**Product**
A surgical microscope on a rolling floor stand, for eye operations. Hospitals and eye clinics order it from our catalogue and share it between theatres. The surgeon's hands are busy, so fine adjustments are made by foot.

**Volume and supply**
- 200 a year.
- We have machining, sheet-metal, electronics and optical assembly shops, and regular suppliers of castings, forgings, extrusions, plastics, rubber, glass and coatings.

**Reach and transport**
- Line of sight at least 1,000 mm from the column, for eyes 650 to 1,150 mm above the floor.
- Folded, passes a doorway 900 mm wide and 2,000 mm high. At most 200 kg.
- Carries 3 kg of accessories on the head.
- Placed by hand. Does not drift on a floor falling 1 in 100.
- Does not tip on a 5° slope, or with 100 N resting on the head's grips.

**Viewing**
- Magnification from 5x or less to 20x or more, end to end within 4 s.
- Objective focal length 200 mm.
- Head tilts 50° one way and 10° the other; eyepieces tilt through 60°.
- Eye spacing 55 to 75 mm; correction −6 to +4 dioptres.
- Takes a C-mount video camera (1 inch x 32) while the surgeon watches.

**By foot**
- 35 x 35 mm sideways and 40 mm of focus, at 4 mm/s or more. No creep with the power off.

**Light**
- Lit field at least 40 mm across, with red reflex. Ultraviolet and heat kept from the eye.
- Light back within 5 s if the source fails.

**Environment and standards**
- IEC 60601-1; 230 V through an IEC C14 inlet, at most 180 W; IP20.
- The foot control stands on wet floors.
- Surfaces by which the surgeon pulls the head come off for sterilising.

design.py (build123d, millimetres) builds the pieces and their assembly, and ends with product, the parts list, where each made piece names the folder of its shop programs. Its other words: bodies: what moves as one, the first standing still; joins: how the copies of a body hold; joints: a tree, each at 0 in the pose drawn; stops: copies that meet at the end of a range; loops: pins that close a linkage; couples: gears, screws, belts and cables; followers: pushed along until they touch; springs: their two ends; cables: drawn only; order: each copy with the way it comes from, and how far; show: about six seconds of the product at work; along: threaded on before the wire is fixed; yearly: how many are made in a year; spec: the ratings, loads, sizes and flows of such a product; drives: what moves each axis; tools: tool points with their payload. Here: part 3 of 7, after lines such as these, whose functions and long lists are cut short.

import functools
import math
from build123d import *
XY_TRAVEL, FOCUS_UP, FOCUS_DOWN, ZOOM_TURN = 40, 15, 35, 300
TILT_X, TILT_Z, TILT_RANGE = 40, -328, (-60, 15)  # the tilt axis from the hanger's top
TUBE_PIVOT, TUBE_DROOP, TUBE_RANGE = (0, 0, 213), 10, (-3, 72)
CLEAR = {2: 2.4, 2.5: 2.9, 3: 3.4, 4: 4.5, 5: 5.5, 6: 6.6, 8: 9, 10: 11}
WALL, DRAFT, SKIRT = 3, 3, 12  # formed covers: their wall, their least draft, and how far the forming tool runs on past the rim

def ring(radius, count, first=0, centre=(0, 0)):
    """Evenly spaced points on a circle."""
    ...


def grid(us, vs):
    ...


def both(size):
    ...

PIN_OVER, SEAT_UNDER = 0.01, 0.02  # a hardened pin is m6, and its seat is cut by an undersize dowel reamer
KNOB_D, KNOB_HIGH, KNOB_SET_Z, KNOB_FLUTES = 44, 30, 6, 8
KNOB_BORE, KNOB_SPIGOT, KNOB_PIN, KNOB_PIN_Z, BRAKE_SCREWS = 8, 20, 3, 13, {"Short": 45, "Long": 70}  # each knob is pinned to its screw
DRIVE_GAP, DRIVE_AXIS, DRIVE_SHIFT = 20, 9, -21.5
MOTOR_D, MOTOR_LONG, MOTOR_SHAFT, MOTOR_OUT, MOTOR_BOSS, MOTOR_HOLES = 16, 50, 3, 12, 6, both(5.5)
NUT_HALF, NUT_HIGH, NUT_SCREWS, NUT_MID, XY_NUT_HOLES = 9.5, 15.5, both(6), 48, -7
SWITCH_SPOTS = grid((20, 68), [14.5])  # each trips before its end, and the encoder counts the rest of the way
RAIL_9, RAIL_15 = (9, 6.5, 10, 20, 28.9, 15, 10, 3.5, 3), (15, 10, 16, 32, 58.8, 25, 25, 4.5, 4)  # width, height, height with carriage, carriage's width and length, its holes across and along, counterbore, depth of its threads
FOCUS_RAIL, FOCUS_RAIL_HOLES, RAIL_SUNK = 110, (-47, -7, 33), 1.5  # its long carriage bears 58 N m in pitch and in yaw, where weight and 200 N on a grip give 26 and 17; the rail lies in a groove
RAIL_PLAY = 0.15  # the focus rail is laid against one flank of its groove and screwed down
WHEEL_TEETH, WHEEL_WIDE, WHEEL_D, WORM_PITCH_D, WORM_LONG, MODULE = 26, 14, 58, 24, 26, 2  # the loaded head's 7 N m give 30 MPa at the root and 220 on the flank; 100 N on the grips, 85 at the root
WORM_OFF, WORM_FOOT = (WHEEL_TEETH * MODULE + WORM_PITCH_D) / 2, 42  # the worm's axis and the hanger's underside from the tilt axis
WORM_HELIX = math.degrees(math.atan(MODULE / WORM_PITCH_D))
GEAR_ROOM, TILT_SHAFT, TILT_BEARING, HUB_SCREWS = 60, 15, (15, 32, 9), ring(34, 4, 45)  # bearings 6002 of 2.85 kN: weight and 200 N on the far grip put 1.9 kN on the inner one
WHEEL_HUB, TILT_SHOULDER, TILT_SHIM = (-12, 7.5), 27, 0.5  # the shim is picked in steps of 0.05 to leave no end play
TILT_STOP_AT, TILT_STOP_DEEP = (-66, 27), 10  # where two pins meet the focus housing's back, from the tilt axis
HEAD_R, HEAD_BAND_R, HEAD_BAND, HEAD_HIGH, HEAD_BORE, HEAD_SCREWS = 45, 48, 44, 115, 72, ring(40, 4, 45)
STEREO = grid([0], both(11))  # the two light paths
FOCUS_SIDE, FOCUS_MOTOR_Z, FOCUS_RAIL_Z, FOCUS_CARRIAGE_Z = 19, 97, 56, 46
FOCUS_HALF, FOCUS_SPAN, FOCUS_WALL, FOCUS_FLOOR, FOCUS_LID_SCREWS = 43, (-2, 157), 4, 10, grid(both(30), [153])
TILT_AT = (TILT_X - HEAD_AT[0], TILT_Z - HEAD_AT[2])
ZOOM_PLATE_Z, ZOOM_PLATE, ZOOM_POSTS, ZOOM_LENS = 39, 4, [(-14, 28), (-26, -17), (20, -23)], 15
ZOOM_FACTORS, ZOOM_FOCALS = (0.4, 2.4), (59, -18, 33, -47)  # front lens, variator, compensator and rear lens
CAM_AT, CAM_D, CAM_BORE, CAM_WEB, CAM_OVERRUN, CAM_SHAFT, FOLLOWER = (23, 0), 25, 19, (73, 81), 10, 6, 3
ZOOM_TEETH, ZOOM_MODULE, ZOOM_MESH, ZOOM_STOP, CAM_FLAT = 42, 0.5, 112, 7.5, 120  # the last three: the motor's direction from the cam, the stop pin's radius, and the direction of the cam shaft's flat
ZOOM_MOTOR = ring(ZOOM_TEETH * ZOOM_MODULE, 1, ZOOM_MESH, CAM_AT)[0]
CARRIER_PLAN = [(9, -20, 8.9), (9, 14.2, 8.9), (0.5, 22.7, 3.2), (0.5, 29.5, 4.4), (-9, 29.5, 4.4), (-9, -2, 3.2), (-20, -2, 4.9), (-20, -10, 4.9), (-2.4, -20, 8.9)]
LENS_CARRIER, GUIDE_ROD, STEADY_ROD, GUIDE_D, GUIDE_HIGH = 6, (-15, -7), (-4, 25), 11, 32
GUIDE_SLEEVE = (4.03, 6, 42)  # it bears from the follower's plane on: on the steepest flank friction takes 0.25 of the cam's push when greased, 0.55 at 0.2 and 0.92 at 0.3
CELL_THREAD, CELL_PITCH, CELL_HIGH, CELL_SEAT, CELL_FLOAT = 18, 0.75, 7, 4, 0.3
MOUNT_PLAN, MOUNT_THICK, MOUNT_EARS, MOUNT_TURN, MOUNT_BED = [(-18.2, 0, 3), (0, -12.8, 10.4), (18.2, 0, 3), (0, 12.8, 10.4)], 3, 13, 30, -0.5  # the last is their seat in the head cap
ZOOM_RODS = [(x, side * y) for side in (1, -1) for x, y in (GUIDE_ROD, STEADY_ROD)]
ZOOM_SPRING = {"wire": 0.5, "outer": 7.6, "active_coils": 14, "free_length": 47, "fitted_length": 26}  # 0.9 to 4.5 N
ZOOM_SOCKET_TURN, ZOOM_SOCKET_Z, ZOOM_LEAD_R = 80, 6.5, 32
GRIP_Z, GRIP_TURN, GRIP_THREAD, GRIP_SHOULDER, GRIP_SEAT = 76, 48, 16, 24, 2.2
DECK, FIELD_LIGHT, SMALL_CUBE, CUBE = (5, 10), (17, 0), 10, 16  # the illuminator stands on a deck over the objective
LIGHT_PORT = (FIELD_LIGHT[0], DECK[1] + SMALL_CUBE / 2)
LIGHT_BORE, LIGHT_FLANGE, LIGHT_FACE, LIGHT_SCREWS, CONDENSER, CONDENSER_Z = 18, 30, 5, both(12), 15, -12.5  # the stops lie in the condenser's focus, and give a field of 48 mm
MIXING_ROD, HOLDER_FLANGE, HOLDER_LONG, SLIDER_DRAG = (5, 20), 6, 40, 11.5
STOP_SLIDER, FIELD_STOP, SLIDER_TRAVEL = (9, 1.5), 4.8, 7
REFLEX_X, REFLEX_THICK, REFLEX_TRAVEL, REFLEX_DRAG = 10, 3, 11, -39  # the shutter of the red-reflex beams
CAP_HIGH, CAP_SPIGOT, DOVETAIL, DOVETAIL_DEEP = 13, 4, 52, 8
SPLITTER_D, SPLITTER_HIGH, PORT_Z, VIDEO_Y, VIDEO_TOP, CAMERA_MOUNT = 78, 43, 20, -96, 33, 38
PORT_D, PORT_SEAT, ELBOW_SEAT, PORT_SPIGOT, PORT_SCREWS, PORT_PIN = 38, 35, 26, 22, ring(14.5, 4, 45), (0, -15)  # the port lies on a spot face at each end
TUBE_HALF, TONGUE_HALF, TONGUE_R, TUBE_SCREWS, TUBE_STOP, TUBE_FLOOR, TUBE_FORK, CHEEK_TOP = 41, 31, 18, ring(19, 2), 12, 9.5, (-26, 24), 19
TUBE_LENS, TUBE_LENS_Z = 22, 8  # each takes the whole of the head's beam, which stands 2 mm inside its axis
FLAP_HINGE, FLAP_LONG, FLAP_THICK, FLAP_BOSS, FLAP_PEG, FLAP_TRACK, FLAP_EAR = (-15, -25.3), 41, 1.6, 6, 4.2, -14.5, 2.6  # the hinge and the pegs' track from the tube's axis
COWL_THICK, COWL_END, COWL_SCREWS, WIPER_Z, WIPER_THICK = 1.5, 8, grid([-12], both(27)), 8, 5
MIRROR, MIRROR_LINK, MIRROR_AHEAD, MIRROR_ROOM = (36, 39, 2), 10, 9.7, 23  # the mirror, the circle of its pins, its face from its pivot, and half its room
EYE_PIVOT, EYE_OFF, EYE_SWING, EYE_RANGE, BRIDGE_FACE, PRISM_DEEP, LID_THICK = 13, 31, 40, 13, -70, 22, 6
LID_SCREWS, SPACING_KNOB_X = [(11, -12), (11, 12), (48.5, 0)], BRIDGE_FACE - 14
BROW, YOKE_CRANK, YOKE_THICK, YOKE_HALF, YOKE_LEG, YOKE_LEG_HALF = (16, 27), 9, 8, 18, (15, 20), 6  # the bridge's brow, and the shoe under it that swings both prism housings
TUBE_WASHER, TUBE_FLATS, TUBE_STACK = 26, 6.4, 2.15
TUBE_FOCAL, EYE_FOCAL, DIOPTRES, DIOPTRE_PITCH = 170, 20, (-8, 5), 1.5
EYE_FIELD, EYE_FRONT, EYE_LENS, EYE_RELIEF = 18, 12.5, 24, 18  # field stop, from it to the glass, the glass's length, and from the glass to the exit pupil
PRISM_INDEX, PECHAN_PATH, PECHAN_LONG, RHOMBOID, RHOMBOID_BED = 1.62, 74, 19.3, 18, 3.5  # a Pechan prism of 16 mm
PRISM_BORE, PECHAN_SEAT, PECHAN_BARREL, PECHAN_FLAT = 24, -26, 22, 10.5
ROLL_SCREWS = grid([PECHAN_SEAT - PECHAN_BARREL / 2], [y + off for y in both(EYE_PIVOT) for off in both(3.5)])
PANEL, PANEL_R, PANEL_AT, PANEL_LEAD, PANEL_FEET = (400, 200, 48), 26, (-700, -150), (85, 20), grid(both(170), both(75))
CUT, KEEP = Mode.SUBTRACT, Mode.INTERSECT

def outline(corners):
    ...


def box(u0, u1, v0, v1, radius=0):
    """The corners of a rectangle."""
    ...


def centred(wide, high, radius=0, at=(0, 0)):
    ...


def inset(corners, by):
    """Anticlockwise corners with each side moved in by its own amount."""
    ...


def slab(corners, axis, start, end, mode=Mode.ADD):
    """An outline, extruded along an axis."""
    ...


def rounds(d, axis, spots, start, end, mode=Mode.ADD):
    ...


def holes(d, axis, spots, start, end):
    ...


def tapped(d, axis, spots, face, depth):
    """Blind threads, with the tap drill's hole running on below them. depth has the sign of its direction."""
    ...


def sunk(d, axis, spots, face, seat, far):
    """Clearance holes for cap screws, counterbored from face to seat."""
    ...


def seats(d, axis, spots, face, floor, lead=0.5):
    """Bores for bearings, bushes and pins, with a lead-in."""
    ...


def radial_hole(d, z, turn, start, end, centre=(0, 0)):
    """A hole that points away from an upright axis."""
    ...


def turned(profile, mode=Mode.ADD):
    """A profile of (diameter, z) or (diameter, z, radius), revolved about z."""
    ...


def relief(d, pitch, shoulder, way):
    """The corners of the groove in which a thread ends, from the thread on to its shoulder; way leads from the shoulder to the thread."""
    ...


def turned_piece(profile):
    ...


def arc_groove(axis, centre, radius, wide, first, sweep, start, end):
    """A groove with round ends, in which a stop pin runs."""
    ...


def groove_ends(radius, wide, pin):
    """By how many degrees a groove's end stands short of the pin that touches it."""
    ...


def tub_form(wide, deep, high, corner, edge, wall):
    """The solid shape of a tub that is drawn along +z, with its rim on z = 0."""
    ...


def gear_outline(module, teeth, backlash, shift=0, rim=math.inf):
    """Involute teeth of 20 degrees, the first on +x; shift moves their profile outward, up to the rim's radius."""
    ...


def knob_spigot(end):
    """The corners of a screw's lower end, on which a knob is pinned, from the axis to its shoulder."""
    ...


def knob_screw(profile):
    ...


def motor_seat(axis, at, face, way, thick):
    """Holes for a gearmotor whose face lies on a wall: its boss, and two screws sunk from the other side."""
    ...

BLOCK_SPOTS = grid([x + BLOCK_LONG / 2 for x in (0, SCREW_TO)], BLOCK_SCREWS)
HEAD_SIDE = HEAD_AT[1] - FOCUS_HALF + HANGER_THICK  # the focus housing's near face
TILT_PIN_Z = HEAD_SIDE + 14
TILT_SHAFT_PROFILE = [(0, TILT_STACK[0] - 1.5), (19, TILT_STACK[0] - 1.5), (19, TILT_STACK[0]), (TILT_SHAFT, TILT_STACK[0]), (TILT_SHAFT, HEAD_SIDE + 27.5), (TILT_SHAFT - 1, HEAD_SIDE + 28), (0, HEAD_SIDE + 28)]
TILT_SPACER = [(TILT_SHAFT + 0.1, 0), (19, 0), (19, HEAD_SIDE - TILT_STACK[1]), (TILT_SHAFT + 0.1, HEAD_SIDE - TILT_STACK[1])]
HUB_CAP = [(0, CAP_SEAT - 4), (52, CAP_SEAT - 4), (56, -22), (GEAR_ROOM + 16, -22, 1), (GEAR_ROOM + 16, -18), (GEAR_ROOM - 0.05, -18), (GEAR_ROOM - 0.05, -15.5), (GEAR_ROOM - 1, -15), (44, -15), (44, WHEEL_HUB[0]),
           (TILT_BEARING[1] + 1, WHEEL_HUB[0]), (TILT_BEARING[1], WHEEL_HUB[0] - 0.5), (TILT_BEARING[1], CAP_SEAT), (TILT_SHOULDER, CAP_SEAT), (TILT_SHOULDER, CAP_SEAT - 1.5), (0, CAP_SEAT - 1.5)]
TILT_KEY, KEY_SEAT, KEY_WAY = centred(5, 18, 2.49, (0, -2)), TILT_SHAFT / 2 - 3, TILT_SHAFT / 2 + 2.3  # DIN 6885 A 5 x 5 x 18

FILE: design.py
def make_tilt_shaft():
    with BuildPart() as shaft:
        turned(TILT_SHAFT_PROFILE)
        holes(5, "y", [(0, TILT_PIN_Z)], -TILT_SHAFT, TILT_SHAFT)
        slab(TILT_KEY, "y", KEY_SEAT, TILT_SHAFT, CUT)
    return shaft.part


def make_tilt_key():
    with BuildPart() as key:
        slab(TILT_KEY, "y", KEY_SEAT, KEY_SEAT + 5)
    return key.part


def make_tilt_spacer():
    return turned_piece(TILT_SPACER)


WORM_LEAD, WORM_ROOT, WORM_TIP = math.pi * MODULE, WORM_PITCH_D - 2.5 * MODULE, WORM_PITCH_D + 2 * MODULE
WORM_END, WORM_COLLAR, WORM_NECK, WORM_THREAD = -WORM_FOOT - 5 - KNOB_SPIGOT, -WORM_FOOT + 10, 18, 30
WORM_BLANK = [*knob_spigot(WORM_END), (9.95, WORM_END + KNOB_SPIGOT), (9.95, WORM_COLLAR), (WORM_NECK, WORM_COLLAR), (WORM_NECK, -WORM_LONG / 2), (WORM_TIP, -WORM_LONG / 2),
              (WORM_TIP, WORM_LONG / 2), (WORM_NECK, WORM_LONG / 2), (WORM_NECK, WORM_LONG / 2 + 2.9), (9.95, WORM_LONG / 2 + 2.9), (9.95, WORM_LONG / 2 + 12.5), (9, WORM_LONG / 2 + 13), (0, WORM_LONG / 2 + 13)]
WORM_GROOVE = 1.4  # width at the root; the flanks stand at 20 degrees
WORM_BUSH = [(10, -3), (WORM_THREAD + 3, -3), (WORM_THREAD + 4, -2.5), (WORM_THREAD + 4, 0), *relief(WORM_THREAD, 1.5, 0, 1)[::-1], (WORM_THREAD, 9), (WORM_THREAD - 2, 10), (10, 10)]


def make_worm_wheel():
    """A stock wheel with a throat: its teeth wrap round the worm and bear on a line."""
    def section(z):
        rise = WORM_TIP / 2 - math.sqrt(WORM_TIP**2 / 4 - z**2)
        twist = math.degrees(z * math.tan(math.radians(WORM_HELIX)) / (MODULE * WHEEL_TEETH / 2))
        return Pos(0, 0, z) * Rot(0, 0, 90 + twist) * gear_outline(MODULE, WHEEL_TEETH, 0.1 + 0.2 * rise, rise, WHEEL_D / 2)

    with BuildPart() as wheel:
        loft([section(z) for z in (-WHEEL_WIDE / 2, 0, WHEEL_WIDE / 2)])
        turned([(0, WHEEL_HUB[0]), (18.5, WHEEL_HUB[0]), (18.5, WHEEL_HUB[0] + 0.5), (28, WHEEL_HUB[0] + 0.5), (28, 0), (18.5, 0), (18.5, WHEEL_HUB[1]), (0, WHEEL_HUB[1])])
        holes(TILT_SHAFT, "z", [(0, 0)], *WHEEL_HUB)
        slab(box(-2.5, 2.5, 0, KEY_WAY), "z", *WHEEL_HUB, CUT)
    return wheel.part


def make_worm():
    """One start, right-handed, module 2: self-locking."""
    flank = math.tan(math.radians(20)) * (WORM_TIP + 0.4 - WORM_ROOT) / 2
    groove = Plane.XZ * outline([(WORM_ROOT / 2, -WORM_GROOVE / 2), (WORM_TIP / 2 + 0.2, -WORM_GROOVE / 2 - flank), (WORM_TIP / 2 + 0.2, WORM_GROOVE / 2 + flank), (WORM_ROOT / 2, WORM_GROOVE / 2)])
    turn, blank = Solid.sweep(groove, Edge.make_helix(WORM_LEAD, WORM_LEAD, WORM_ROOT / 2), is_frenet=True), knob_screw(WORM_BLANK)
    with BuildPart() as worm:
        add(blank)
        for k in range(-3, 3):
            add(Pos(0, 0, k * WORM_LEAD) * Rot(0, 0, 180) * turn, mode=CUT)
    return worm.part


def make_worm_bush():
    with BuildPart() as bush:
        turned(WORM_BUSH)
        holes(3, "z", ring(10, 2), -3, 1)  # for a pin spanner
    return bush.part


def make_hub_cap():
    with BuildPart() as cap:
        turned(HUB_CAP)
        holes(CLEAR[3], "z", HUB_SCREWS, -22, -18)
    return cap.part


# ---- Focus ----
FOCUS_FLOOR_X, RAIL_X = HEAD_R + DRIVE_GAP, HEAD_R - RAIL_SUNK
FOCUS_BACK, FOCUS_RIM = FOCUS_FLOOR_X + FOCUS_FLOOR, HEAD_R + 2
FOCUS_BLOCKS = [(FOCUS_SIDE - y, FOCUS_MOTOR_Z - x) for x, y in BLOCK_SPOTS]
FOCUS_SWITCHES = [(FOCUS_SIDE - y, FOCUS_MOTOR_Z - x) for x, y in SWITCH_SPOTS]
FOCUS_CARRIAGE = grid([y - FOCUS_SIDE for y in both(RAIL_15[5] / 2)], [FOCUS_CARRIAGE_Z + z for z in both(RAIL_15[6] / 2)])
FOCUS_NUT_Z = FOCUS_MOTOR_Z - NUT_MID + (FOCUS_DOWN - FOCUS_UP) / 2
TILT_STOPS = [tuple((Pos(TILT_X, TILT_Z) * Rot(0, 0, -end) * Pos(FOCUS_BACK - TILT_AT[0] + 3, z)).position)[:2] for end, z in zip(TILT_RANGE, TILT_STOP_AT)]
FOCUS_LEAD = (-14, 138)  # the socket for motor and end switches


def make_focus_housing():
    low, high = FOCUS_SPAN
    inner, pad = FOCUS_HALF - FOCUS_WALL, RAIL_X + RAIL_15[2]
    with BuildPart() as housing:
        slab(box(-FOCUS_HALF, FOCUS_HALF, low, high, 7), "x", FOCUS_RIM, FOCUS_BACK)
        slab([(FOCUS_BACK, TILT_AT[1] - 20), (TILT_AT[0] + 17, TILT_AT[1] - 20, 10), (TILT_AT[0] + 17, TILT_AT[1] + 20, 10), (FOCUS_BACK, TILT_AT[1] + 20)], "y", -FOCUS_HALF, -6)
        slab(box(-inner, inner, low + FOCUS_WALL - 1, high - 8, 3.5), "x", FOCUS_RIM, pad, CUT)
        slab(box(-1, inner, low + FOCUS_WALL - 1, high - 8, 3.5), "x", FOCUS_RIM, FOCUS_FLOOR_X, CUT)
        slab(box(-FOCUS_SIDE - 9, 9 - FOCUS_SIDE, low - 1, low + 10), "x", FOCUS_RIM, RAIL_X + RAIL_15[1] + 1, CUT)  # the rail runs out here
        sunk(3, "x", FOCUS_BLOCKS, FOCUS_BACK, FOCUS_FLOOR_X + 5, FOCUS_FLOOR_X)
        sunk(3, "x", FOCUS_CARRIAGE, FOCUS_BACK, pad + 7, pad)
        holes(2.5, "x", FOCUS_SWITCHES, FOCUS_FLOOR_X, FOCUS_BACK)
        holes(12, "x", [FOCUS_LEAD], pad, FOCUS_BACK)  # M12 x 1.5
        tapped(2.5, "x", FOCUS_LID_SCREWS, FOCUS_RIM, 7)
        seats(TILT_SHAFT, "y", [TILT_AT], -FOCUS_HALF, -13)
        holes(5, "x", [(TILT_PIN_Z - HEAD_SIDE - FOCUS_HALF, TILT_AT[1])], pad, TILT_AT[0] + 17)
    return housing.part


def make_focus_lid():
    low, high = FOCUS_NUT_Z + FOCUS_UP + 9, FOCUS_SPAN[1]
    with BuildPart() as lid:
        slab(box(-FOCUS_HALF, FOCUS_HALF, low, high, 7), "z", 0, 1.5)
        slab(box(-FOCUS_SIDE - 9, 9 - FOCUS_SIDE, low - 10, FOCUS_RAIL_Z + FOCUS_RAIL / 2 + FOCUS_UP + 2, 2), "z", 0, 1.5, CUT)
        holes(CLEAR[2.5], "z", FOCUS_LID_SCREWS, 0, 1.5)
    return lid.part


# ---- Head ----
FOCUS_RAIL_SPOTS = grid([-FOCUS_SIDE], [FOCUS_RAIL_Z + z for z in FOCUS_RAIL_HOLES])
FOCUS_NUT_SPOTS = grid([FOCUS_SIDE + y for y in NUT_SCREWS], [FOCUS_NUT_Z])
RAIL_GROOVE = centred(RAIL_15[0] + RAIL_PLAY, HEAD_HIGH + 20, 0, (-FOCUS_SIDE, HEAD_HIGH / 2))
REFLEX_SLOT = box(REFLEX_X - REFLEX_THICK / 2 - 0.2, REFLEX_X + REFLEX_THICK / 2 + 0.2, -HEAD_BAND_R - 5, -4, 1.6)


def make_head_body():
    with BuildPart() as body:
        for r, high in ((HEAD_R, HEAD_HIGH), (HEAD_BAND_R, HEAD_BAND)):
            slab([(-r, -r, r), (HEAD_R, -r, 6), (HEAD_R, r, 6), (-r, r, r)], "z", 0, high)
        holes(HEAD_BORE, "z", [(0, 0)], 0, HEAD_HIGH)
        tapped(3, "z", HEAD_SCREWS, HEAD_HIGH, -8)
        tapped(3, "z", HEAD_SCREWS, 0, 8)
        slab(RAIL_GROOVE, "x", RAIL_X, HEAD_R, CUT)
        tapped(3, "x", FOCUS_RAIL_SPOTS, RAIL_X, -7.5)
        tapped(3, "x", FOCUS_NUT_SPOTS, HEAD_R, -6.5)
        holes(LIGHT_BORE, "y", [LIGHT_PORT], 0, HEAD_BAND_R)
        tapped(3, "y", [(LIGHT_PORT[0] + x, LIGHT_PORT[1]) for x in LIGHT_SCREWS], HEAD_BAND_R, -7)
        slab(REFLEX_SLOT, "z", 0, DECK[1], CUT)
        for side in (-1, 1):
            radial_hole(GRIP_THREAD, GRIP_Z, 180 + side * GRIP_TURN, 0, HEAD_BAND_R)  # M16 x 1, on a spot face
            radial_hole(GRIP_SHOULDER + 0.5, GRIP_Z, 180 + side * GRIP_TURN, HEAD_R - GRIP_SEAT, HEAD_BAND_R)
    return body.part


HANDGRIP = [(0, -8.7), (GRIP_THREAD - 1, -8.7), (GRIP_THREAD, -8.2), *relief(GRIP_THREAD, 1, -GRIP_SEAT, -1), (GRIP_SHOULDER, -GRIP_SEAT), (GRIP_SHOULDER, 5), (30, 8), (30, 46), (27, 48), (0, 48)]  # 200 N at its end give 31 MPa in the neck
GRIP_CAP = [(30.2, 6), (40, 6), (37.5, 53, 8), (0, 53), (0, 48), (29.4, 48)]


def make_handgrip():
    return turned_piece(HANDGRIP)


def make_grip_cap():
    """Sterilisable, pushed on."""
    return turned_piece(GRIP_CAP)

OBJECTIVE_MOUNT = [(65, -8), (2 * HEAD_R - 4, -8), (2 * HEAD_R, -6), (2 * HEAD_R, 0), (HEAD_BORE - 0.2, 0), (HEAD_BORE - 0.2, DECK[1] - 0.5), (HEAD_BORE - 1.2, DECK[1]), (0, DECK[1]), (0, DECK[0]), (63.9, DECK[0]), (63.9, 2), (65, 2)]  # objective thread M65 x 1
CUBE_BED, CUBE_POCKET = LIGHT_PORT[1] - CUBE / 2, box(-CUBE / 2 - 2.2, REFLEX_SLOT[1][0], -23, 23, 3.2)
LIGHT_WAY = box(LIGHT_PORT[0] - 10, LIGHT_PORT[0] + 10, 27, 45, 3.2)  # for the light tube
OBJECTIVE_CELL = [(46, -22), (70, -22), (74, -20), (74, -8), (63.4, -8), (63.4, -6), (65, -6), (65, -0.6), (63.8, 0), (50.1, 0), (50.1, -18), (46, -18)]


def make_objective_mount():
    with BuildPart() as mount:
        turned(OBJECTIVE_MOUNT)
        sunk(3, "z", HEAD_SCREWS, -8, -4, 0)
        slab(CUBE_POCKET, "z", CUBE_BED, DECK[1], CUT)
        slab(LIGHT_WAY, "z", DECK[0] - 1, DECK[1], CUT)
        slab(REFLEX_SLOT, "z", 0, DECK[1], CUT)
        holes(3, "z", [(REFLEX_X, REFLEX_DRAG)], -8, 0)
        holes(ZOOM_LENS - 1, "z", STEREO, *DECK)
        holes(SMALL_CUBE - 1, "z", [FIELD_LIGHT], *DECK)
    return mount.part


def make_objective_cell():
    return turned_piece(OBJECTIVE_CELL)


# Along the light tube z runs outward from the head's far side, and x upward.
LIGHT_TUBE = [(CONDENSER - 1, LIGHT_FACE), (LIGHT_FLANGE, LIGHT_FACE), (LIGHT_FLANGE, 0), (LIGHT_BORE - 0.05, 0), (LIGHT_BORE - 0.05, -17.5), (LIGHT_BORE - 1, -18), (CONDENSER + 0.1, -18), (CONDENSER + 0.1, CONDENSER_Z), (CONDENSER - 1, CONDENSER_Z)]
GUIDE_HOLDER = [(5.9, 0), (LIGHT_FLANGE, 0), (LIGHT_FLANGE, HOLDER_FLANGE), (18, HOLDER_FLANGE), (18, HOLDER_LONG - 1), (16, HOLDER_LONG), (7.2, HOLDER_LONG), (7.2, MIXING_ROD[1]), (5.9, MIXING_ROD[1])]
SLIDER_WAY, SLIDER_BED = centred(LIGHT_FLANGE + 10, STOP_SLIDER[0] + 0.3), LIGHT_FACE - STOP_SLIDER[1] - 0.2


def make_light_tube():
    """Holds the condenser; the stop slider runs across its face."""
    with BuildPart() as tube:
        turned(LIGHT_TUBE)
        slab(SLIDER_WAY, "z", SLIDER_BED, LIGHT_FACE, CUT)
        holes(CLEAR[3], "z", grid([0], LIGHT_SCREWS), 0, LIGHT_FACE)
    return tube.part


def make_guide_holder():
    """The light guide butts on a mixing rod, whose evenly lit end stands behind the stop, so that no fibre is imaged on the eye."""
    with BuildPart() as holder:
        turned(GUIDE_HOLDER)
        holes(CLEAR[3], "z", grid([0], LIGHT_SCREWS), 0, HOLDER_FLANGE)
        holes(3, "z", [(SLIDER_DRAG, 0)], 0, HOLDER_FLANGE)
        radial_hole(4, HOLDER_LONG - 8, 0, 0, 10)
    return holder.part


def make_stop_slider():
    """The field stop; pushed down, it brings in the retina stop, which shades the patient's pupil. Its two heads end the travel."""
    half, rim = STOP_SLIDER[0] / 2, math.sqrt(LIGHT_FLANGE**2 - (STOP_SLIDER[0] + 0.3) ** 2) / 2
    with BuildPart() as slider:
        slab(box(-rim, rim + SLIDER_TRAVEL, -half, half), "z", 0, STOP_SLIDER[1])
        for ends in ((-rim - 4, -rim), (rim + SLIDER_TRAVEL, rim + SLIDER_TRAVEL + 9)):
            slab(box(*ends, -half - 3, half + 3, 1.5), "z", 0, STOP_SLIDER[1])
        holes(FIELD_STOP, "z", [(0, 0)], 0, STOP_SLIDER[1])
        holes(5.1, "z", [(SLIDER_TRAVEL, 0)], 0, STOP_SLIDER[1])
    return slider.part


def make_reflex_shutter():
    """Pushed in, its two vanes cut down the red-reflex beams and leave the field light. x runs across the head, and y upward."""
    half, top, grip = SMALL_CUBE / 2, DECK[1] + SMALL_CUBE, -HEAD_BAND_R - REFLEX_TRAVEL
    wall, edge = -math.sqrt(HEAD_BORE**2 / 4 - (REFLEX_X + REFLEX_THICK / 2) ** 2), STEREO[0][1] - REFLEX_TRAVEL + half
    with BuildPart() as shutter:
        slab(box(grip, edge, 0, DECK[1] - 0.3), "z", 0, REFLEX_THICK)
        slab(box(edge, half, CUBE_BED + 0.3, DECK[1] - 0.3), "z", 0, REFLEX_THICK)
        for vane in ((wall, edge), (-half, half)):
            slab(box(*vane, DECK[1] - 0.3, top), "z", 0, REFLEX_THICK)
        slab([(grip - 5, 0, 2), (grip, 0), (grip, 14, 1), (grip - 5, 14, 2)], "z", 0, REFLEX_THICK)
    return shutter.part


# Each fixed lens is cemented in a cell, which screws 1 mm either way in a mount that floats 0.3 mm under its screws. On the collimator each path is centred and focused by its front lens
# at the highest factor and by its rear lens at the lowest, which also cancels the moving lenses' errors; mounts and cells are then locked with lacquer.
MOUNTS = [Pos(x, y) * Rot(0, 0, -math.copysign(MOUNT_TURN, y)) for x, y in STEREO]
MOUNT_SCREWS = [tuple((mount * Pos(x, 0)).position)[:2] for mount in MOUNTS for x in both(MOUNT_EARS)]
MOUNT_POCKETS = [[(*tuple((mount * Pos(x, y)).position)[:2], r) for x, y, r in inset(MOUNT_PLAN, -0.8)] for mount in MOUNTS]
POCKET_GAP = box(-8, 15, -4.5, 4.5, 3.2)  # joins the two pockets, so that no fin stands between the lenses
LENS_CELL = [(ZOOM_LENS - 1, 0), (CELL_THREAD - 0.6, 0), (CELL_THREAD, 0.3), (CELL_THREAD, CELL_SEAT + 1), (CELL_THREAD - 1, CELL_SEAT + 1.5), (CELL_THREAD - 1, CELL_HIGH), (ZOOM_LENS + 0.05, CELL_HIGH), (ZOOM_LENS + 0.05, CELL_SEAT), (ZOOM_LENS - 1, CELL_SEAT)]
CELL_SLOT, CELL_SLOT_DEEP = centred(CELL_THREAD + 6, 2.4), 0.8


def make_lens_cell():
    with BuildPart() as cell:
        turned(LENS_CELL)
        slab(CELL_SLOT, "z", 0, CELL_SLOT_DEEP, CUT)  # for a tubular key
    return cell.part


def make_lens_mount():
    with BuildPart() as mount:
        slab(MOUNT_PLAN, "z", 0, MOUNT_THICK)
        holes(CELL_THREAD, "z", [(0, 0)], 0, MOUNT_THICK)
        holes(2 + 2 * CELL_FLOAT, "z", grid(both(MOUNT_EARS), [0]), 0, MOUNT_THICK)
    return mount.part


def mount_holes(start, end):
    holes(CELL_THREAD + 1, "z", STEREO, start, end)
    holes(2, "z", MOUNT_SCREWS, start, end)


# The zoom is afocal at every factor: the variator images the front lens's focus, and the compensator carries that image into the rear lens's focus.
# With the objective f 200, the tube f 170 and eyepieces of 12.5 x it magnifies 4.3 to 25.5 x. Each group counts as a thin lens in its middle
FRONT_LENS_Z = ZOOM_PLATE_Z + 2.5
REAR_LENS_Z = FRONT_LENS_Z + ZOOM_FOCALS[0] + 4 * (ZOOM_FOCALS[1] + ZOOM_FOCALS[2]) + ZOOM_FOCALS[3]


def zoom_heights(turn):
    """Where variator and compensator stand at a turn of the cam from its middle; equal turns change the factor in equal ratios."""
    front, variator, compensator, rear = map(abs, ZOOM_FOCALS)
    least, most = ZOOM_FACTORS
    both_scales = least * (most / least) ** (turn / ZOOM_TURN + 0.5) * rear / front
    first_scale = (math.sqrt(variator) + math.sqrt(compensator * both_scales)) / (math.sqrt(variator) + math.sqrt(compensator / both_scales))
    return FRONT_LENS_Z + front - variator * (1 + 1 / first_scale), REAR_LENS_Z + rear - compensator * (1 + both_scales / first_scale)


def cam_face(k, turn, radius):
    """The height of the cam's lower (0) or upper (1) face where a follower pin lies on it."""
    slope = (zoom_heights(turn + 0.5)[k] - zoom_heights(turn - 0.5)[k]) / math.radians(radius)
    return zoom_heights(turn)[k] + (0.5 - k) * FOLLOWER * math.hypot(1, slope)


VARIATOR_Z, COMPENSATOR_Z = zoom_heights(0)
CAM_END, CAM_PIN_Z = ZOOM_TURN // 2 + CAM_OVERRUN, sum(CAM_WEB) / 2
CAM_LOW, CAM_TOP = math.floor(cam_face(0, -CAM_END, CAM_D)), math.ceil(cam_face(1, -CAM_END, CAM_D))
CAM_BLANK = [(CAM_BORE, CAM_LOW), (CAM_D, CAM_LOW), (CAM_D, CAM_TOP), (CAM_BORE, CAM_TOP), (CAM_BORE, CAM_WEB[1]), (CAM_SHAFT, CAM_WEB[1]), (CAM_SHAFT, CAM_WEB[0]), (CAM_BORE, CAM_WEB[0])]
SPRING_SEATS = (ZOOM_PLATE_Z + ZOOM_PLATE, HEAD_HIGH - CAP_SPIGOT)


def make_zoom_cam():
    radii = (CAM_BORE / 2 - 0.5, CAM_D / 2 + 0.5)
    sections = [Rot(0, 0, -turn) * (Plane.XZ * outline([(r, cam_face(k, turn, r)) for k in (0, 1) for r in radii[::1 - 2 * k]])) for turn in range(-CAM_END, CAM_END + 1, 10)]
    with BuildPart() as drum:
        loft(sections)
        rounds(CAM_D + 2, "z", [(0, 0)], *CAM_WEB)
        turned(CAM_BLANK, KEEP)
        holes(2, "x", [(0, CAM_PIN_Z)], -CAM_D, CAM_D)
    return drum.part


def make_zoom_plate():
    sweep = ZOOM_TURN - 2 * groove_ends(ZOOM_STOP, 3, 2)
    with BuildPart() as plate:
        rounds(HEAD_BORE - 1, "z", [(0, 0)], 0, ZOOM_PLATE)
        mount_holes(0, ZOOM_PLATE)
        holes(4, "z", ZOOM_RODS, ZOOM_PLATE, 1.5)
        holes(CLEAR[3], "z", ZOOM_POSTS, 0, ZOOM_PLATE)
        holes(4.5, "z", [CAM_AT], 0, ZOOM_PLATE)
        arc_groove("z", CAM_AT, ZOOM_STOP, 3, -sweep / 2, sweep, 0, 2)
        motor_seat("z", ZOOM_MOTOR, ZOOM_PLATE, -1, ZOOM_PLATE)
    return plate.part


def lens_carrier(seat_off):
    """Its boss holds the guide sleeve, round which its spring lies; seat_off: from its lenses to the spring's other seat."""
    with BuildPart() as carrier:
        slab(CARRIER_PLAN, "z", 0, LENS_CARRIER)
        rounds(GUIDE_D, "z", [GUIDE_ROD], 0, GUIDE_HIGH)
        holes(ZOOM_LENS - 1, "z", STEREO, 0, LENS_CARRIER)
        holes(ZOOM_LENS + 0.03, "z", STEREO, 1, LENS_CARRIER)
        holes(4.05, "z", [STEADY_ROD], 0, LENS_CARRIER)
        holes(GUIDE_SLEEVE[1], "z", [GUIDE_ROD], 0, GUIDE_HIGH)
        holes(ZOOM_SPRING["outer"] + 0.6, "z", [GUIDE_ROD], 0, ZOOM_SPRING["fitted_length"] - seat_off + LENS_CARRIER / 2)
        holes(FOLLOWER - SEAT_UNDER, "x", [(0, LENS_CARRIER / 2)], 0, 10)
    return carrier.part


def make_variator():
    return lens_carrier(VARIATOR_Z - SPRING_SEATS[0])


def make_compensator():
    return lens_carrier(SPRING_SEATS[1] - COMPENSATOR_Z)


SLEEVE_PROFILE = [(GUIDE_SLEEVE[0], 0), (GUIDE_SLEEVE[1] - 0.03, 0), (GUIDE_SLEEVE[1] - 0.03, GUIDE_SLEEVE[2] - 0.3), (GUIDE_SLEEVE[1] - 0.6, GUIDE_SLEEVE[2]), (GUIDE_SLEEVE[0], GUIDE_SLEEVE[2])]


def make_guide_sleeve():
    """Set in its carrier with retaining compound."""
    return turned_piece(SLEEVE_PROFILE)


def make_zoom_spring():
    return tube_of(ZOOM_SPRING["outer"] - 2 * ZOOM_SPRING["wire"], ZOOM_SPRING["outer"], 0, ZOOM_SPRING["fitted_length"])


CAM_SHAFT_PROFILE = [(0, 31), (2.5, 31), (2.97, 31.3), (2.97, 43.76), (CAM_SHAFT - 0.02, 43.76), (CAM_SHAFT - 0.02, 109.9), (CAM_SHAFT - 0.6, 110.22), (2.97, 110.22), (2.97, 114.7), (2.5, 115), (0, 115)]
GEAR_BLANK = [(MOTOR_SHAFT, 0), (ZOOM_MODULE * (ZOOM_TEETH + 2), 0), (ZOOM_MODULE * (ZOOM_TEETH + 2), 3), (9, 3), (9, 7.9), (MOTOR_SHAFT, 7.9)]
GEAR_SET_Z, CAM_FLAT_TOP = 5.5, 38


def make_cam_shaft():
    with BuildPart() as shaft:
        turned(CAM_SHAFT_PROFILE)
        with Locations(Rot(0, 0, CAM_FLAT) * Pos(2, 0, CAM_FLAT_TOP / 2)):
            Box(2, CAM_SHAFT, CAM_FLAT_TOP, mode=CUT)
        holes(2, "x", [(0, CAM_PIN_Z)], -CAM_SHAFT, CAM_SHAFT)
    return shaft.part


def make_zoom_gear():
    with BuildPart() as gear:
        extrude(gear_outline(ZOOM_MODULE, ZOOM_TEETH, 0.05), 3)
        rounds(9, "z", [(0, 0)], 3, GEAR_BLANK[-1][1])
        holes(MOTOR_SHAFT, "z", [(0, 0)], 0, 8)
        holes(2, "z", ring(ZOOM_STOP, 1, 180 - CAM_FLAT), 0, 3)
        radial_hole(2.5, GEAR_SET_Z, 0, 0, 5)
    return gear.part


# Accessories stack by a ring dovetail: the cone points of the securing screw and of two set screws bear on its 45 degree flank and draw it down, and a pin clocks it.
SECURING_Z, SECURING_R, CAP_SECURING, SPLITTER_SECURING, CLOCK_PIN = -4, 23.75, -64, 130, ring(32, 1, 200)  # the flank crosses the screws' axes at that radius
DOVETAIL_FOOT = [(DOVETAIL - 1.1, 0.4 - DOVETAIL_DEEP), (DOVETAIL - 0.1, 0.9 - DOVETAIL_DEEP), (DOVETAIL - 0.1, SECURING_Z + SECURING_R - (DOVETAIL - 0.1) / 2), (2 * SECURING_R - 0.6, SECURING_Z + 0.3), (2 * SECURING_R - 0.6, -1.7), (DOVETAIL - 0.1, -1.7), (DOVETAIL - 0.1, 0)]
HEAD_CAP = [(0, -CAP_SPIGOT), (HEAD_BORE - 1.2, -CAP_SPIGOT), (HEAD_BORE - 0.2, 0.5 - CAP_SPIGOT), (HEAD_BORE - 0.2, 0), (2 * HEAD_R - 1, 0), (2 * HEAD_R - 1, CAP_HIGH - 1), (2 * HEAD_R - 3, CAP_HIGH), (DOVETAIL, CAP_HIGH), (DOVETAIL, CAP_HIGH - DOVETAIL_DEEP), (0, CAP_HIGH - DOVETAIL_DEEP)]
SPLITTER = [(0, 0.4 - DOVETAIL_DEEP), *DOVETAIL_FOOT, (SPLITTER_D - 2, 0), (SPLITTER_D, 1), (SPLITTER_D, SPLITTER_HIGH - 1), (SPLITTER_D - 2, SPLITTER_HIGH), (DOVETAIL, SPLITTER_HIGH), (DOVETAIL, SPLITTER_HIGH - DOVETAIL_DEEP), (46, SPLITTER_HIGH - DOVETAIL_DEEP), (46, PORT_Z - 8), (0, PORT_Z - 8)]
DOVETAIL_RING = [(0, 0.4 - DOVETAIL_DEEP), *DOVETAIL_FOOT, (SPLITTER_D - 2, 0), (SPLITTER_D - 2, 4), (0, 4)]


def dovetail_socket(top, turn):
    for k in range(3):
        radial_hole(4, top + SECURING_Z, turn + 120 * k, 0, HEAD_R)
    holes(4 - SEAT_UNDER, "z", CLOCK_PIN, top, top - 8)


def make_head_cap():
    with BuildPart() as cap:
        turned(HEAD_CAP)
        for pocket in (POCKET_GAP, *MOUNT_POCKETS):
            slab(pocket, "z", MOUNT_BED, CAP_HIGH - DOVETAIL_DEEP, CUT)
        mount_holes(-CAP_SPIGOT, MOUNT_BED)
        holes(4, "z", ZOOM_RODS, -CAP_SPIGOT, 0.5)
        holes(4.5, "z", [CAM_AT], -CAP_SPIGOT, 1.5)
        tapped(3, "z", ZOOM_POSTS, -CAP_SPIGOT, 7)
        sunk(3, "z", HEAD_SCREWS, CAP_HIGH, 4, 0)
        dovetail_socket(CAP_HIGH, CAP_SECURING)
        radial_hole(8, ZOOM_SOCKET_Z, ZOOM_SOCKET_TURN, ZOOM_LEAD_R + 3, HEAD_R)  # M8 x 1 for the zoom's socket
        radial_hole(7, ZOOM_SOCKET_Z, ZOOM_SOCKET_TURN, ZOOM_LEAD_R - 2.7, HEAD_R)
        holes(5, "z", ring(ZOOM_LEAD_R, 1, ZOOM_SOCKET_TURN), -CAP_SPIGOT, ZOOM_SOCKET_Z)
    return cap.part


def make_splitter_body():
    with BuildPart() as body:
        turned(SPLITTER)
        holes(CUBE, "z", STEREO, -DOVETAIL_DEEP, PORT_Z)
        holes(16, "y", [(0, PORT_Z)], -SPLITTER_D, 0)
        holes(PORT_D + 0.4, "y", [(0, PORT_Z)], -SPLITTER_D, -PORT_SEAT)
        tapped(3, "y", [(x, PORT_Z + z) for x, z in PORT_SCREWS], -PORT_SEAT, 8.5)
        dovetail_socket(SPLITTER_HIGH, SPLITTER_SECURING)
        holes(4.1, "z", CLOCK_PIN, 0, 4)
    return body.part


def cone_groove(d, z, way):
    """The corners of a groove in a spigot, from its free end on; a cone point at z bears on the flank and draws the spigot home. way leads to the shoulder."""
    root = d - 2 * GROOVE_FLANK - 0.6
    return [(d, z - way * GROOVE_FLANK), (root, z + 0.3 * way), (root, z + 2.3 * way), (d, z + 2.3 * way)]


PORT_LONG, ELBOW_SET, RING_SET, GROOVE_FLANK = -VIDEO_Y - PORT_SEAT - ELBOW_SEAT, 20, -6, 2
VIDEO_PORT = [(12, -6), (15, -6), (15.95, -5.5), (15.95, 0), (PORT_D, 0), (PORT_D, PORT_LONG), (PORT_SPIGOT - 0.1, PORT_LONG), *cone_groove(PORT_SPIGOT - 0.1, PORT_LONG + ELBOW_SEAT - ELBOW_SET, -1)[::-1],
              (PORT_SPIGOT - 0.1, PORT_LONG + 11.5), (PORT_SPIGOT - 1, PORT_LONG + 12), (15.1, PORT_LONG + 12), (15.1, PORT_LONG + 8), (12, PORT_LONG + 8)]
VIDEO_ELBOW = [(0, -28), (60, -28, 18), (60, VIDEO_TOP - 1), (58, VIDEO_TOP), (30, VIDEO_TOP), (30, -13), (0, -13)]
CAMERA_RING = [(20, -12), (28.9, -12), (29.9, -11.5), *cone_groove(29.9, RING_SET, 1), (29.9, 0), (64, 0), (66, 1), (66, 24), (54, 28), (54, CAMERA_MOUNT), *relief(25.4, 0.794, CAMERA_MOUNT, 1)[::-1], (25.4, CAMERA_MOUNT + 3.5), (24.4, CAMERA_MOUNT + 4), (20, CAMERA_MOUNT + 4)]  # C-mount, 1 inch x 32


def make_video_port():
    """Four screws hold it on the splitter. A pin takes the camera's torque, and the elbow's screw stands in its groove, locked by a second one under the camera ring."""
    with BuildPart() as port:
        turned(VIDEO_PORT)
        sunk(3, "z", PORT_SCREWS, PORT_LONG, 18, 0)
        holes(4 - SEAT_UNDER, "z", [PORT_PIN], PORT_LONG, PORT_LONG - 7)
    return port.part


def make_video_elbow():
    with BuildPart() as elbow:
        turned(VIDEO_ELBOW)
        holes(PORT_SPIGOT, "y", [(0, 0)], 0, 40)
        holes(PORT_D + 0.4, "y", [(0, 0)], ELBOW_SEAT, 40)
        holes(4.1, "y", [PORT_PIN], ELBOW_SEAT, ELBOW_SEAT - 5)
        holes(4, "z", [(0, ELBOW_SET)], 0, VIDEO_TOP)
        radial_hole(4, VIDEO_TOP + RING_SET, 0, 0, 30)
    return elbow.part


def make_camera_ring():
    return turned_piece(CAMERA_RING)


# ---- Binocular tube ----
TUBE_FOOT = HEAD_HIGH + CAP_HIGH + SPLITTER_HIGH
TUBE_AXIS = (TUBE_PIVOT[0], TUBE_PIVOT[2] - TUBE_FOOT - 4)  # from the tube base's underside


def make_dovetail_ring():
    with BuildPart() as foot:
        turned(DOVETAIL_RING)
        holes(TUBE_LENS - 2, "z", STEREO, -DOVETAIL_DEEP, 4)
        sunk(4, "z", TUBE_SCREWS, -DOVETAIL_DEEP, -1, 4)
        holes(4.1, "z", CLOCK_PIN, 0, 4)
    return foot.part


# The mirror's pivot in the base and a pin in the bridge lie on one circle about the tube's axis, so the pin turns the mirror by half the tilt.
TUBE_MIDDLE = sum(TUBE_RANGE) / 2 - TUBE_DROOP  # the eyepieces' rise in the middle of their range
MIRROR_MIDDLE = 45 - TUBE_MIDDLE / 2
MIRROR_PIVOT, MIRROR_PIN = ring(MIRROR_LINK, 1, MIRROR_MIDDLE, TUBE_AXIS)[0], ring(MIRROR_LINK, 1, 180 + MIRROR_MIDDLE + TUBE_MIDDLE)[0]
TUBE_PATHS, FORK_HALF = grid([0], both(EYE_PIVOT)), TONGUE_HALF + 0.6
FLAP_AXIS = (TUBE_AXIS[0] + FLAP_HINGE[0], TUBE_AXIS[1] + FLAP_HINGE[1])


def make_tube_base():
    x, z = TUBE_AXIS
    with BuildPart() as base:
        slab([(-34, 0), (34, 0), (34, z + CHEEK_TOP, 20), (-38, z + CHEEK_TOP, 30), (-61, z + 6, 16), (-61, z - 24, 14)], "y", -TUBE_HALF, TUBE_HALF)
        for end, floor in zip(TUBE_FORK, (0, TUBE_FLOOR)):
            slab(box(-80, end, -FORK_HALF, FORK_HALF, 5.5), "z", floor, 60, CUT)
        holes(TUBE_LENS - 1, "z", TUBE_PATHS, 0, TUBE_FLOOR)
        holes(TUBE_LENS + 0.05, "z", TUBE_PATHS, TUBE_LENS_Z, TUBE_FLOOR)
        holes(8.1, "y", [TUBE_AXIS], -TUBE_HALF, TUBE_HALF)
        holes(3, "y", [MIRROR_PIVOT, FLAP_AXIS], -TUBE_HALF, TUBE_HALF)
        holes(4, "y", [(x, z - TUBE_STOP)], 0, TUBE_HALF)
        holes(4, "z", TUBE_SCREWS, 0, TUBE_FLOOR)
    return base.part


def make_dust_flap():
    """Shuts the mouth under the bridge at every tilt: it is hinged on the base's floor, fills the fork from cheek to cheek, and its pegs run in the bridge's sides."""
    half, ear, peg = FORK_HALF - 0.3, TONGUE_HALF - FLAP_EAR + 0.3, [(-FLAP_LONG, 0)]
    nose, drop, t = 0.4 - FLAP_LONG, -4.4, FLAP_THICK / 2
    with BuildPart() as flap:
        rounds(FLAP_BOSS, "y", [(0, 0)], -half, half)
        slab([(nose, drop - t, 0.6), (0, -t), (0, t), (nose, drop + t, 0.6)], "y", -half, half)
        for side in (-1, 1):
            span = sorted((side * ear, side * half))
            rounds(FLAP_BOSS, "y", peg, *span)
            slab([(nose + 1, drop), (nose + 8, drop + t), (1 - FLAP_LONG, 1), (-1 - FLAP_LONG, 0)], "y", *span)
            rounds(FLAP_PEG, "y", peg, side * (ear - 2), side * half)
            holes(3.2, "y", [(0, 0)], side * half, side * (half - 8))
    return flap.part


def make_tube_cowl():
    """Shuts the back of the mirror room; it turns with the bridge, under the base's felt wiper."""
    outer, front = TONGUE_R + COWL_THICK, COWL_SCREWS[0][0] - 5
    with BuildPart() as cowl:
        rounds(2 * outer, "y", [(0, 0)], -TONGUE_HALF, TONGUE_HALF)
        holes(2 * TONGUE_R, "y", [(0, 0)], -TONGUE_HALF, TONGUE_HALF)
        slab([(0, 0), *ring(2 * outer, 1, COWL_END), (0, 2 * outer)], "y", -TONGUE_HALF, TONGUE_HALF, KEEP)
        slab(box(front, 0, TONGUE_R, outer), "y", -TONGUE_HALF, TONGUE_HALF)
        holes(CLEAR[2.5], "z", COWL_SCREWS, TONGUE_R, outer)
    return cowl.part


def make_tube_wiper():
    lip_x = math.sqrt((TONGUE_R + COWL_THICK - 0.2) ** 2 - WIPER_Z**2)
    with BuildPart() as wiper:
        slab([(lip_x, -FORK_HALF), (TUBE_FORK[1], -FORK_HALF, 5.5), (TUBE_FORK[1], FORK_HALF, 5.5), (lip_x, FORK_HALF)], "z", 0, WIPER_THICK)
    return wiper.part


TUBE_GROOVE, EYE_STOP = groove_ends(TUBE_STOP, 5, 4), 17
EYE_PINS = [(side * (EYE_PIVOT + EYE_STOP * math.sin(math.radians(EYE_SWING))), -EYE_STOP * math.cos(math.radians(EYE_SWING))) for side in (-1, 1)]
MIRROR_ROOF, MIRROR_FRONT = 15.5, -23.5
FLAP_REBATE, FLAP_GROOVE = box(BRIDGE_FACE - 5, -19, -TONGUE_R - 5, FLAP_TRACK + FLAP_BOSS / 2 + 0.3, 3.2), box(BRIDGE_FACE - 5, -21, *[FLAP_TRACK + z for z in both(FLAP_PEG / 2 + 0.15)], 2.1)
YOKE_TRAVEL, YOKE_BACK = YOKE_CRANK * math.sin(math.radians(EYE_RANGE)), BRIDGE_FACE - PRISM_DEEP - LID_THICK - 0.8
YOKE_GUIDE, YOKE_ROOF, SPACING_KEEPERS = (YOKE_BACK - YOKE_THICK / 2, 0), YOKE_LEG[1] + 2.3, grid([SPACING_KNOB_X], both(9.5))
YOKE_WAY = box(BRIDGE_FACE - 48, SPACING_KNOB_X + 9, -YOKE_LEG_HALF - 0.2, YOKE_LEG_HALF + 0.2, 5.2)
YOKE_PINS = [ring(YOKE_CRANK, 1, side * (90 + EYE_SWING))[0] for side in (-1, 1)]  # in a prism lid: one serves on the left, the other on the right


def make_tube_bridge():
    """Tilts between the base's cheeks and carries both prism housings; the viewer sits at -x."""
    low, sweep = TUBE_RANGE[0] - TUBE_DROOP, TUBE_RANGE[1] - TUBE_RANGE[0]
    with BuildPart() as bridge:
        slab([(BRIDGE_FACE, -TONGUE_R), (TONGUE_R, -TONGUE_R, TONGUE_R - 0.1), (TONGUE_R, TONGUE_R, TONGUE_R), (BRIDGE_FACE + 8, TONGUE_R, 10), (BRIDGE_FACE + 2, BROW[1], 6), (BRIDGE_FACE - 38, BROW[1], 2), (BRIDGE_FACE - 38, BROW[0]), (BRIDGE_FACE, BROW[0])], "y", -TONGUE_HALF, TONGUE_HALF)
        slab(box(MIRROR_FRONT, 30, -MIRROR_ROOM, MIRROR_ROOM, 4.5), "z", -TONGUE_R, MIRROR_ROOF, CUT)
        holes(PRISM_BORE, "x", grid(both(EYE_PIVOT), [0]), BRIDGE_FACE, PECHAN_SEAT)
        holes(PRISM_BORE - 4, "x", grid(both(EYE_PIVOT), [0]), PECHAN_SEAT, MIRROR_FRONT + 5)
        holes(2.5, "z", ROLL_SCREWS, 0, TONGUE_R)
        tapped(2.5, "z", COWL_SCREWS, TONGUE_R, -5.5)
        for side in (-1, 1):
            for way, deep in ((FLAP_REBATE, FLAP_EAR), (FLAP_GROOVE, FLAP_EAR + 2)):
                slab(way, "y", *sorted((side * (TONGUE_HALF - deep), side * TONGUE_HALF)), CUT)
        holes(6, "y", [(0, 0)], -TONGUE_HALF, TONGUE_HALF)
        holes(3, "y", [MIRROR_PIN], -TONGUE_HALF, 0)
        arc_groove("y", (0, 0), MIRROR_LINK, 4, MIRROR_MIDDLE + low, sweep, -TONGUE_HALF, TONGUE_HALF)  # the mirror's pivots pass here
        arc_groove("y", (0, 0), TUBE_STOP, 5, low - 90 + TUBE_GROOVE, sweep - 2 * TUBE_GROOVE, TONGUE_HALF - 3.5, TONGUE_HALF)
        holes(3, "z", grid([BRIDGE_FACE + 5], both(EYE_PIVOT)), -20, 0)
        holes(3, "x", EYE_PINS, BRIDGE_FACE, BRIDGE_FACE + 6)
        slab(YOKE_WAY, "z", BROW[0], YOKE_ROOF, CUT)
        holes(8, "z", [(SPACING_KNOB_X, 0)], *BROW)
        holes(14.2, "z", [(SPACING_KNOB_X, 0)], BROW[1] - 2, BROW[1])
        holes(3, "z", SPACING_KEEPERS, *BROW)
        holes(4 - SEAT_UNDER, "z", [YOKE_GUIDE], *BROW)
    return bridge.part


MIRROR_BED, MIRROR_HALF, MIRROR_FORK = MIRROR[2] - MIRROR_AHEAD, MIRROR_ROOM - 0.2, 3


def make_mirror_lever():
    """Its pivot is the y axis; the mirror looks along -x, beside the fork for the bridge's pin."""
    end, tip = MIRROR[0] / 2, -2 * MIRROR_LINK - 3
    with BuildPart() as lever:
        slab([(MIRROR_BED, -end), (MIRROR_BED + 2, -end), (6.5, 0, 8), (MIRROR_BED + 2, end), (MIRROR_BED, end)], "y", -MIRROR_HALF, MIRROR_HALF)
        slab([(0, -8), (0, 8), (MIRROR_BED, 8), (MIRROR_BED, 4.5, 2), (tip, 4.5, 2), (tip, -4.5, 2), (MIRROR_BED, -4.5, 2), (MIRROR_BED, -8)], "y", -MIRROR_HALF, MIRROR_FORK - MIRROR_HALF)
        slab(box(tip - 5, 4 - 2 * MIRROR_LINK, -1.52, 1.52, 1.5), "y", -MIRROR_HALF, 0, CUT)
        for side in (-1, 1):
            holes(3.05, "y", [(0, 0)], side * MIRROR_HALF, side * (MIRROR_HALF - 8))
    return lever.part


PRISM_PLAN = [(-12.5, -9.1, 12.4), (EYE_OFF + 22, -30.2, 21.9), (EYE_OFF + 22, 30.2, 21.9), (-12.5, 9.1, 12.4)]
RHOMBOID_PLAN = centred(EYE_OFF + RHOMBOID, RHOMBOID, 6, (EYE_OFF / 2, 0))


def make_prism_housing():
    with BuildPart() as housing:
        slab(PRISM_PLAN, "z", 0, PRISM_DEEP)
        rounds(PRISM_BORE - 0.05, "z", [(0, 0)], -11, 0)
        with BuildPart(mode=CUT):  # the groove for the keeper screw
            rounds(PRISM_BORE + 2, "z", [(0, 0)], -6.9, -3.7)
            holes(PRISM_BORE - 3, "z", [(0, 0)], -6.9, -3.7)
        slab(inset(RHOMBOID_PLAN, -0.3), "z", RHOMBOID_BED, PRISM_DEEP, CUT)
        holes(RHOMBOID - 0.5, "z", [(0, 0)], -11, RHOMBOID_BED)
        swing = EYE_RANGE - groove_ends(EYE_STOP, 4, 3)
        arc_groove("z", (0, 0), EYE_STOP, 4, -swing, 2 * swing, 0, 2.2)
        tapped(2.5, "z", LID_SCREWS, PRISM_DEEP, -6)
    return housing.part


def make_rhomboid_prism():
    half = RHOMBOID / 2
    with BuildPart() as prism:
        slab([(-half, 0), (EYE_OFF - half, 0), (EYE_OFF + half, RHOMBOID), (half, RHOMBOID)], "y", -half, half)
        slab(RHOMBOID_PLAN, "z", 0, RHOMBOID, KEEP)
    return prism.part


def make_reversing_prism():
    with BuildPart() as barrel:
        rounds(PRISM_BORE - 0.04, "z", [(0, 0)], 0, PECHAN_BARREL)
        slab(box(PECHAN_FLAT, PRISM_BORE, -PRISM_BORE, PRISM_BORE), "z", 3, PECHAN_BARREL - 3, CUT)
    return barrel.part


def make_prism_lid():
    with BuildPart() as lid:
        slab(PRISM_PLAN, "z", 0, LID_THICK)
        holes(24, "z", [(EYE_OFF, 0)], 0, LID_THICK)  # M24 x 1 for the eyepiece
        sunk(2.5, "z", LID_SCREWS, LID_THICK, 2.5, 0)
        holes(3 - SEAT_UNDER, "z", YOKE_PINS, LID_THICK, 1)
    return lid.part


# The tube lens's image lies this far above the prism lid: its focal length, less the way over the mirror and through both prisms, taken as air.
IMAGE_Z = round(TUBE_FOCAL - (TUBE_AXIS[1] - TUBE_LENS_Z - 2) - (0.3 - BRIDGE_FACE - PECHAN_LONG + PRISM_DEEP + LID_THICK - RHOMBOID) - (PECHAN_PATH + EYE_OFF + RHOMBOID) / PRISM_INDEX, 1)
EYE_SEAT = IMAGE_Z + EYE_FRONT
CUP_SEAT, RING_TOP, CUP_RIM = 39, 43, EYE_SEAT + EYE_LENS + EYE_RELIEF - 3  # the eye's pupil lies 3 mm behind the cup's rim, in the exit pupil
DIOPTRE_TRAVEL, DRAG_Z, RING_Z, RING_FLUTES = [d * EYE_FOCAL**2 / 1000 for d in DIOPTRES], 25.5, 34, ring(23.4, 15)  # a flute is a quarter of a dioptre
BARREL_TOP, DRAG_GROOVE = RING_Z + DIOPTRE_TRAVEL[0], (DRAG_Z - 1 - DIOPTRE_TRAVEL[1], DRAG_Z + 1.2 - DIOPTRE_TRAVEL[0])
EYEPIECE = [(18, -5.5), (23, -5.5), (24, -5), *relief(24, 1, 0, -1), (38, 0), (40, 1), (40, 14), (36, 16), (36, BARREL_TOP - 0.5), (35, BARREL_TOP), (29, BARREL_TOP), (28, BARREL_TOP - 0.5), (28, 14), (24, 14), (24, 4.5), (22.5, 4.5), (22.5, 2), (18, 2)]
DIOPTRE_RING = [(EYE_FIELD, IMAGE_Z), (21.5, IMAGE_Z), (21.5, 8.3), (22.6, 8.3), (24, 9), *relief(24, DIOPTRE_PITCH, 17.5, -1), (27.95, 17.5), (27.95, DRAG_GROOVE[0]), (25.6, DRAG_GROOVE[0]), (25.6, DRAG_GROOVE[1]), (27.95, DRAG_GROOVE[1]), (27.95, RING_Z),
                (41, RING_Z), (42, RING_Z + 0.5), (42, CUP_SEAT - 0.5), (41, CUP_SEAT), (32, CUP_SEAT), (32, RING_TOP), (20.1, RING_TOP), (20.1, EYE_SEAT), (19, EYE_SEAT), (19, IMAGE_Z + 0.8), (EYE_FIELD, IMAGE_Z + 0.8)]
EYECUP = [(32.2, 0), (41, 0), (40, CUP_RIM - CUP_SEAT), (38, CUP_RIM - CUP_SEAT), (37.4, RING_TOP - CUP_SEAT), (31.4, RING_TOP - CUP_SEAT)]
SPACING_KNOB = [(6, 0), (58, 0), (60, 1), (60, 18, 5), (0, 18), (0, 12), (6, 12)]
SPACING_KNOB_Z = BROW[1] + 2
SPACING_SCREW = [(0, 12), (5, 12), (6, 12.5), *relief(6, 1, YOKE_ROOF + 0.2, -1), (7.95, YOKE_ROOF + 0.2), (7.95, BROW[1] - 2), (14, BROW[1] - 2), (14, BROW[1] - 0.06), (5.95, BROW[1] - 0.06), (5.95, SPACING_KNOB_Z + 11.5), (5, SPACING_KNOB_Z + 12), (0, SPACING_KNOB_Z + 12)]
CHEEK = TUBE_HALF - TONGUE_HALF
TUBE_PIVOT_PROFILE = [(0, -7.5), (5, -7.5), (6, -7), *relief(6, 1, 0, -1), (8, 0), (8, CHEEK + 14.8), (6.6, CHEEK + 15.5), (0, CHEEK + 15.5)]


def make_eyepiece():
    """The fixed barrel, with a thread M24 x 1.5 for the dioptre ring."""
    with BuildPart() as barrel:
        turned(EYEPIECE)
        radial_hole(3, DRAG_Z, 0, 0, 20)
    return barrel.part


def make_dioptre_ring():
    """Carries the eye lens from -8 to +5 dioptres; a sprung pin drags in its groove and keeps it in."""
    with BuildPart() as focusing:
        turned(DIOPTRE_RING)
        holes(6, "z", RING_FLUTES, RING_Z, CUP_SEAT)
    return focusing.part


def make_eyecup():
    """Its thin wall folds back over the ring for spectacles."""
    return turned_piece(EYECUP)


def make_spacing_shoe():
    """The nut of the spacing screw. Its slot takes a pin of each prism lid, so both eyepieces swing alike, from 54 to 76 mm apart."""
    front = YOKE_BACK - YOKE_THICK
    with BuildPart() as shoe:
        slab([(-YOKE_HALF, -5, 12), (YOKE_HALF, -5, 12), (YOKE_HALF, BROW[0] - 2.5, 1), (YOKE_LEG_HALF, BROW[0] - 2.5), (YOKE_LEG_HALF, YOKE_LEG[1]), (-YOKE_LEG_HALF, YOKE_LEG[1]), (-YOKE_LEG_HALF, BROW[0] - 2.5), (-YOKE_HALF, BROW[0] - 2.5, 1)], "x", front, YOKE_BACK)
        slab(box(front, SPACING_KNOB_X + 5, -YOKE_LEG_HALF, YOKE_LEG_HALF), "z", *YOKE_LEG)
        slab(centred(14, 3.05, 1.5), "x", front, YOKE_BACK, CUT)
        holes(6, "z", [(SPACING_KNOB_X, 0)], *YOKE_LEG)
        holes(4.05, "z", [YOKE_GUIDE], 3.5, YOKE_LEG[1])
    return shoe.part

def make_spacing_screw():
    with BuildPart() as screw:
        turned(SPACING_SCREW)
        slab(box(2.4, 4, -4, 4), "z", SPACING_KNOB_Z + 2, SPACING_KNOB_Z + 12, CUT)
    return screw.part


def make_spacing_knob():
    with BuildPart() as knob:
        turned(SPACING_KNOB)
        holes(8, "z", ring(33, 16, 180 / 16), 0, 18)
        radial_hole(4, KNOB_SET_Z, 0, 0, 30)
    return knob.part


def make_tube_pivot():
    """M6 in the bridge's wall, short of the mirror; M8 for the nut that sets the friction, with flats for the key washer."""
    with BuildPart() as pivot:
        turned(TUBE_PIVOT_PROFILE)
        for side in (-1, 1):
            slab(box(side * TUBE_FLATS / 2, side * 5, -5, 5), "z", CHEEK + 0.5, CHEEK + 15.5, CUT)
    return pivot.part


def make_key_washer():
    """Turns with the pivot, so that no friction reaches the nut."""
    with BuildPart() as washer:
        rounds(TUBE_WASHER, "z", [(0, 0)], 0, 2)
        slab(centred(TUBE_FLATS + 0.1, 8.3, 1.5), "z", 0, 2, CUT)
    return washer.part


# ---- Foot panel ----
PANEL_GLAND = Pos(0, PANEL[1] / 2, 0) * Rot(DRAFT - 90, 0, 0) * Pos(PANEL_LEAD[0], -PANEL_LEAD[1], 0)


def panel_form(wall=0):
    return tub_form(*PANEL, PANEL_R, 10, wall)
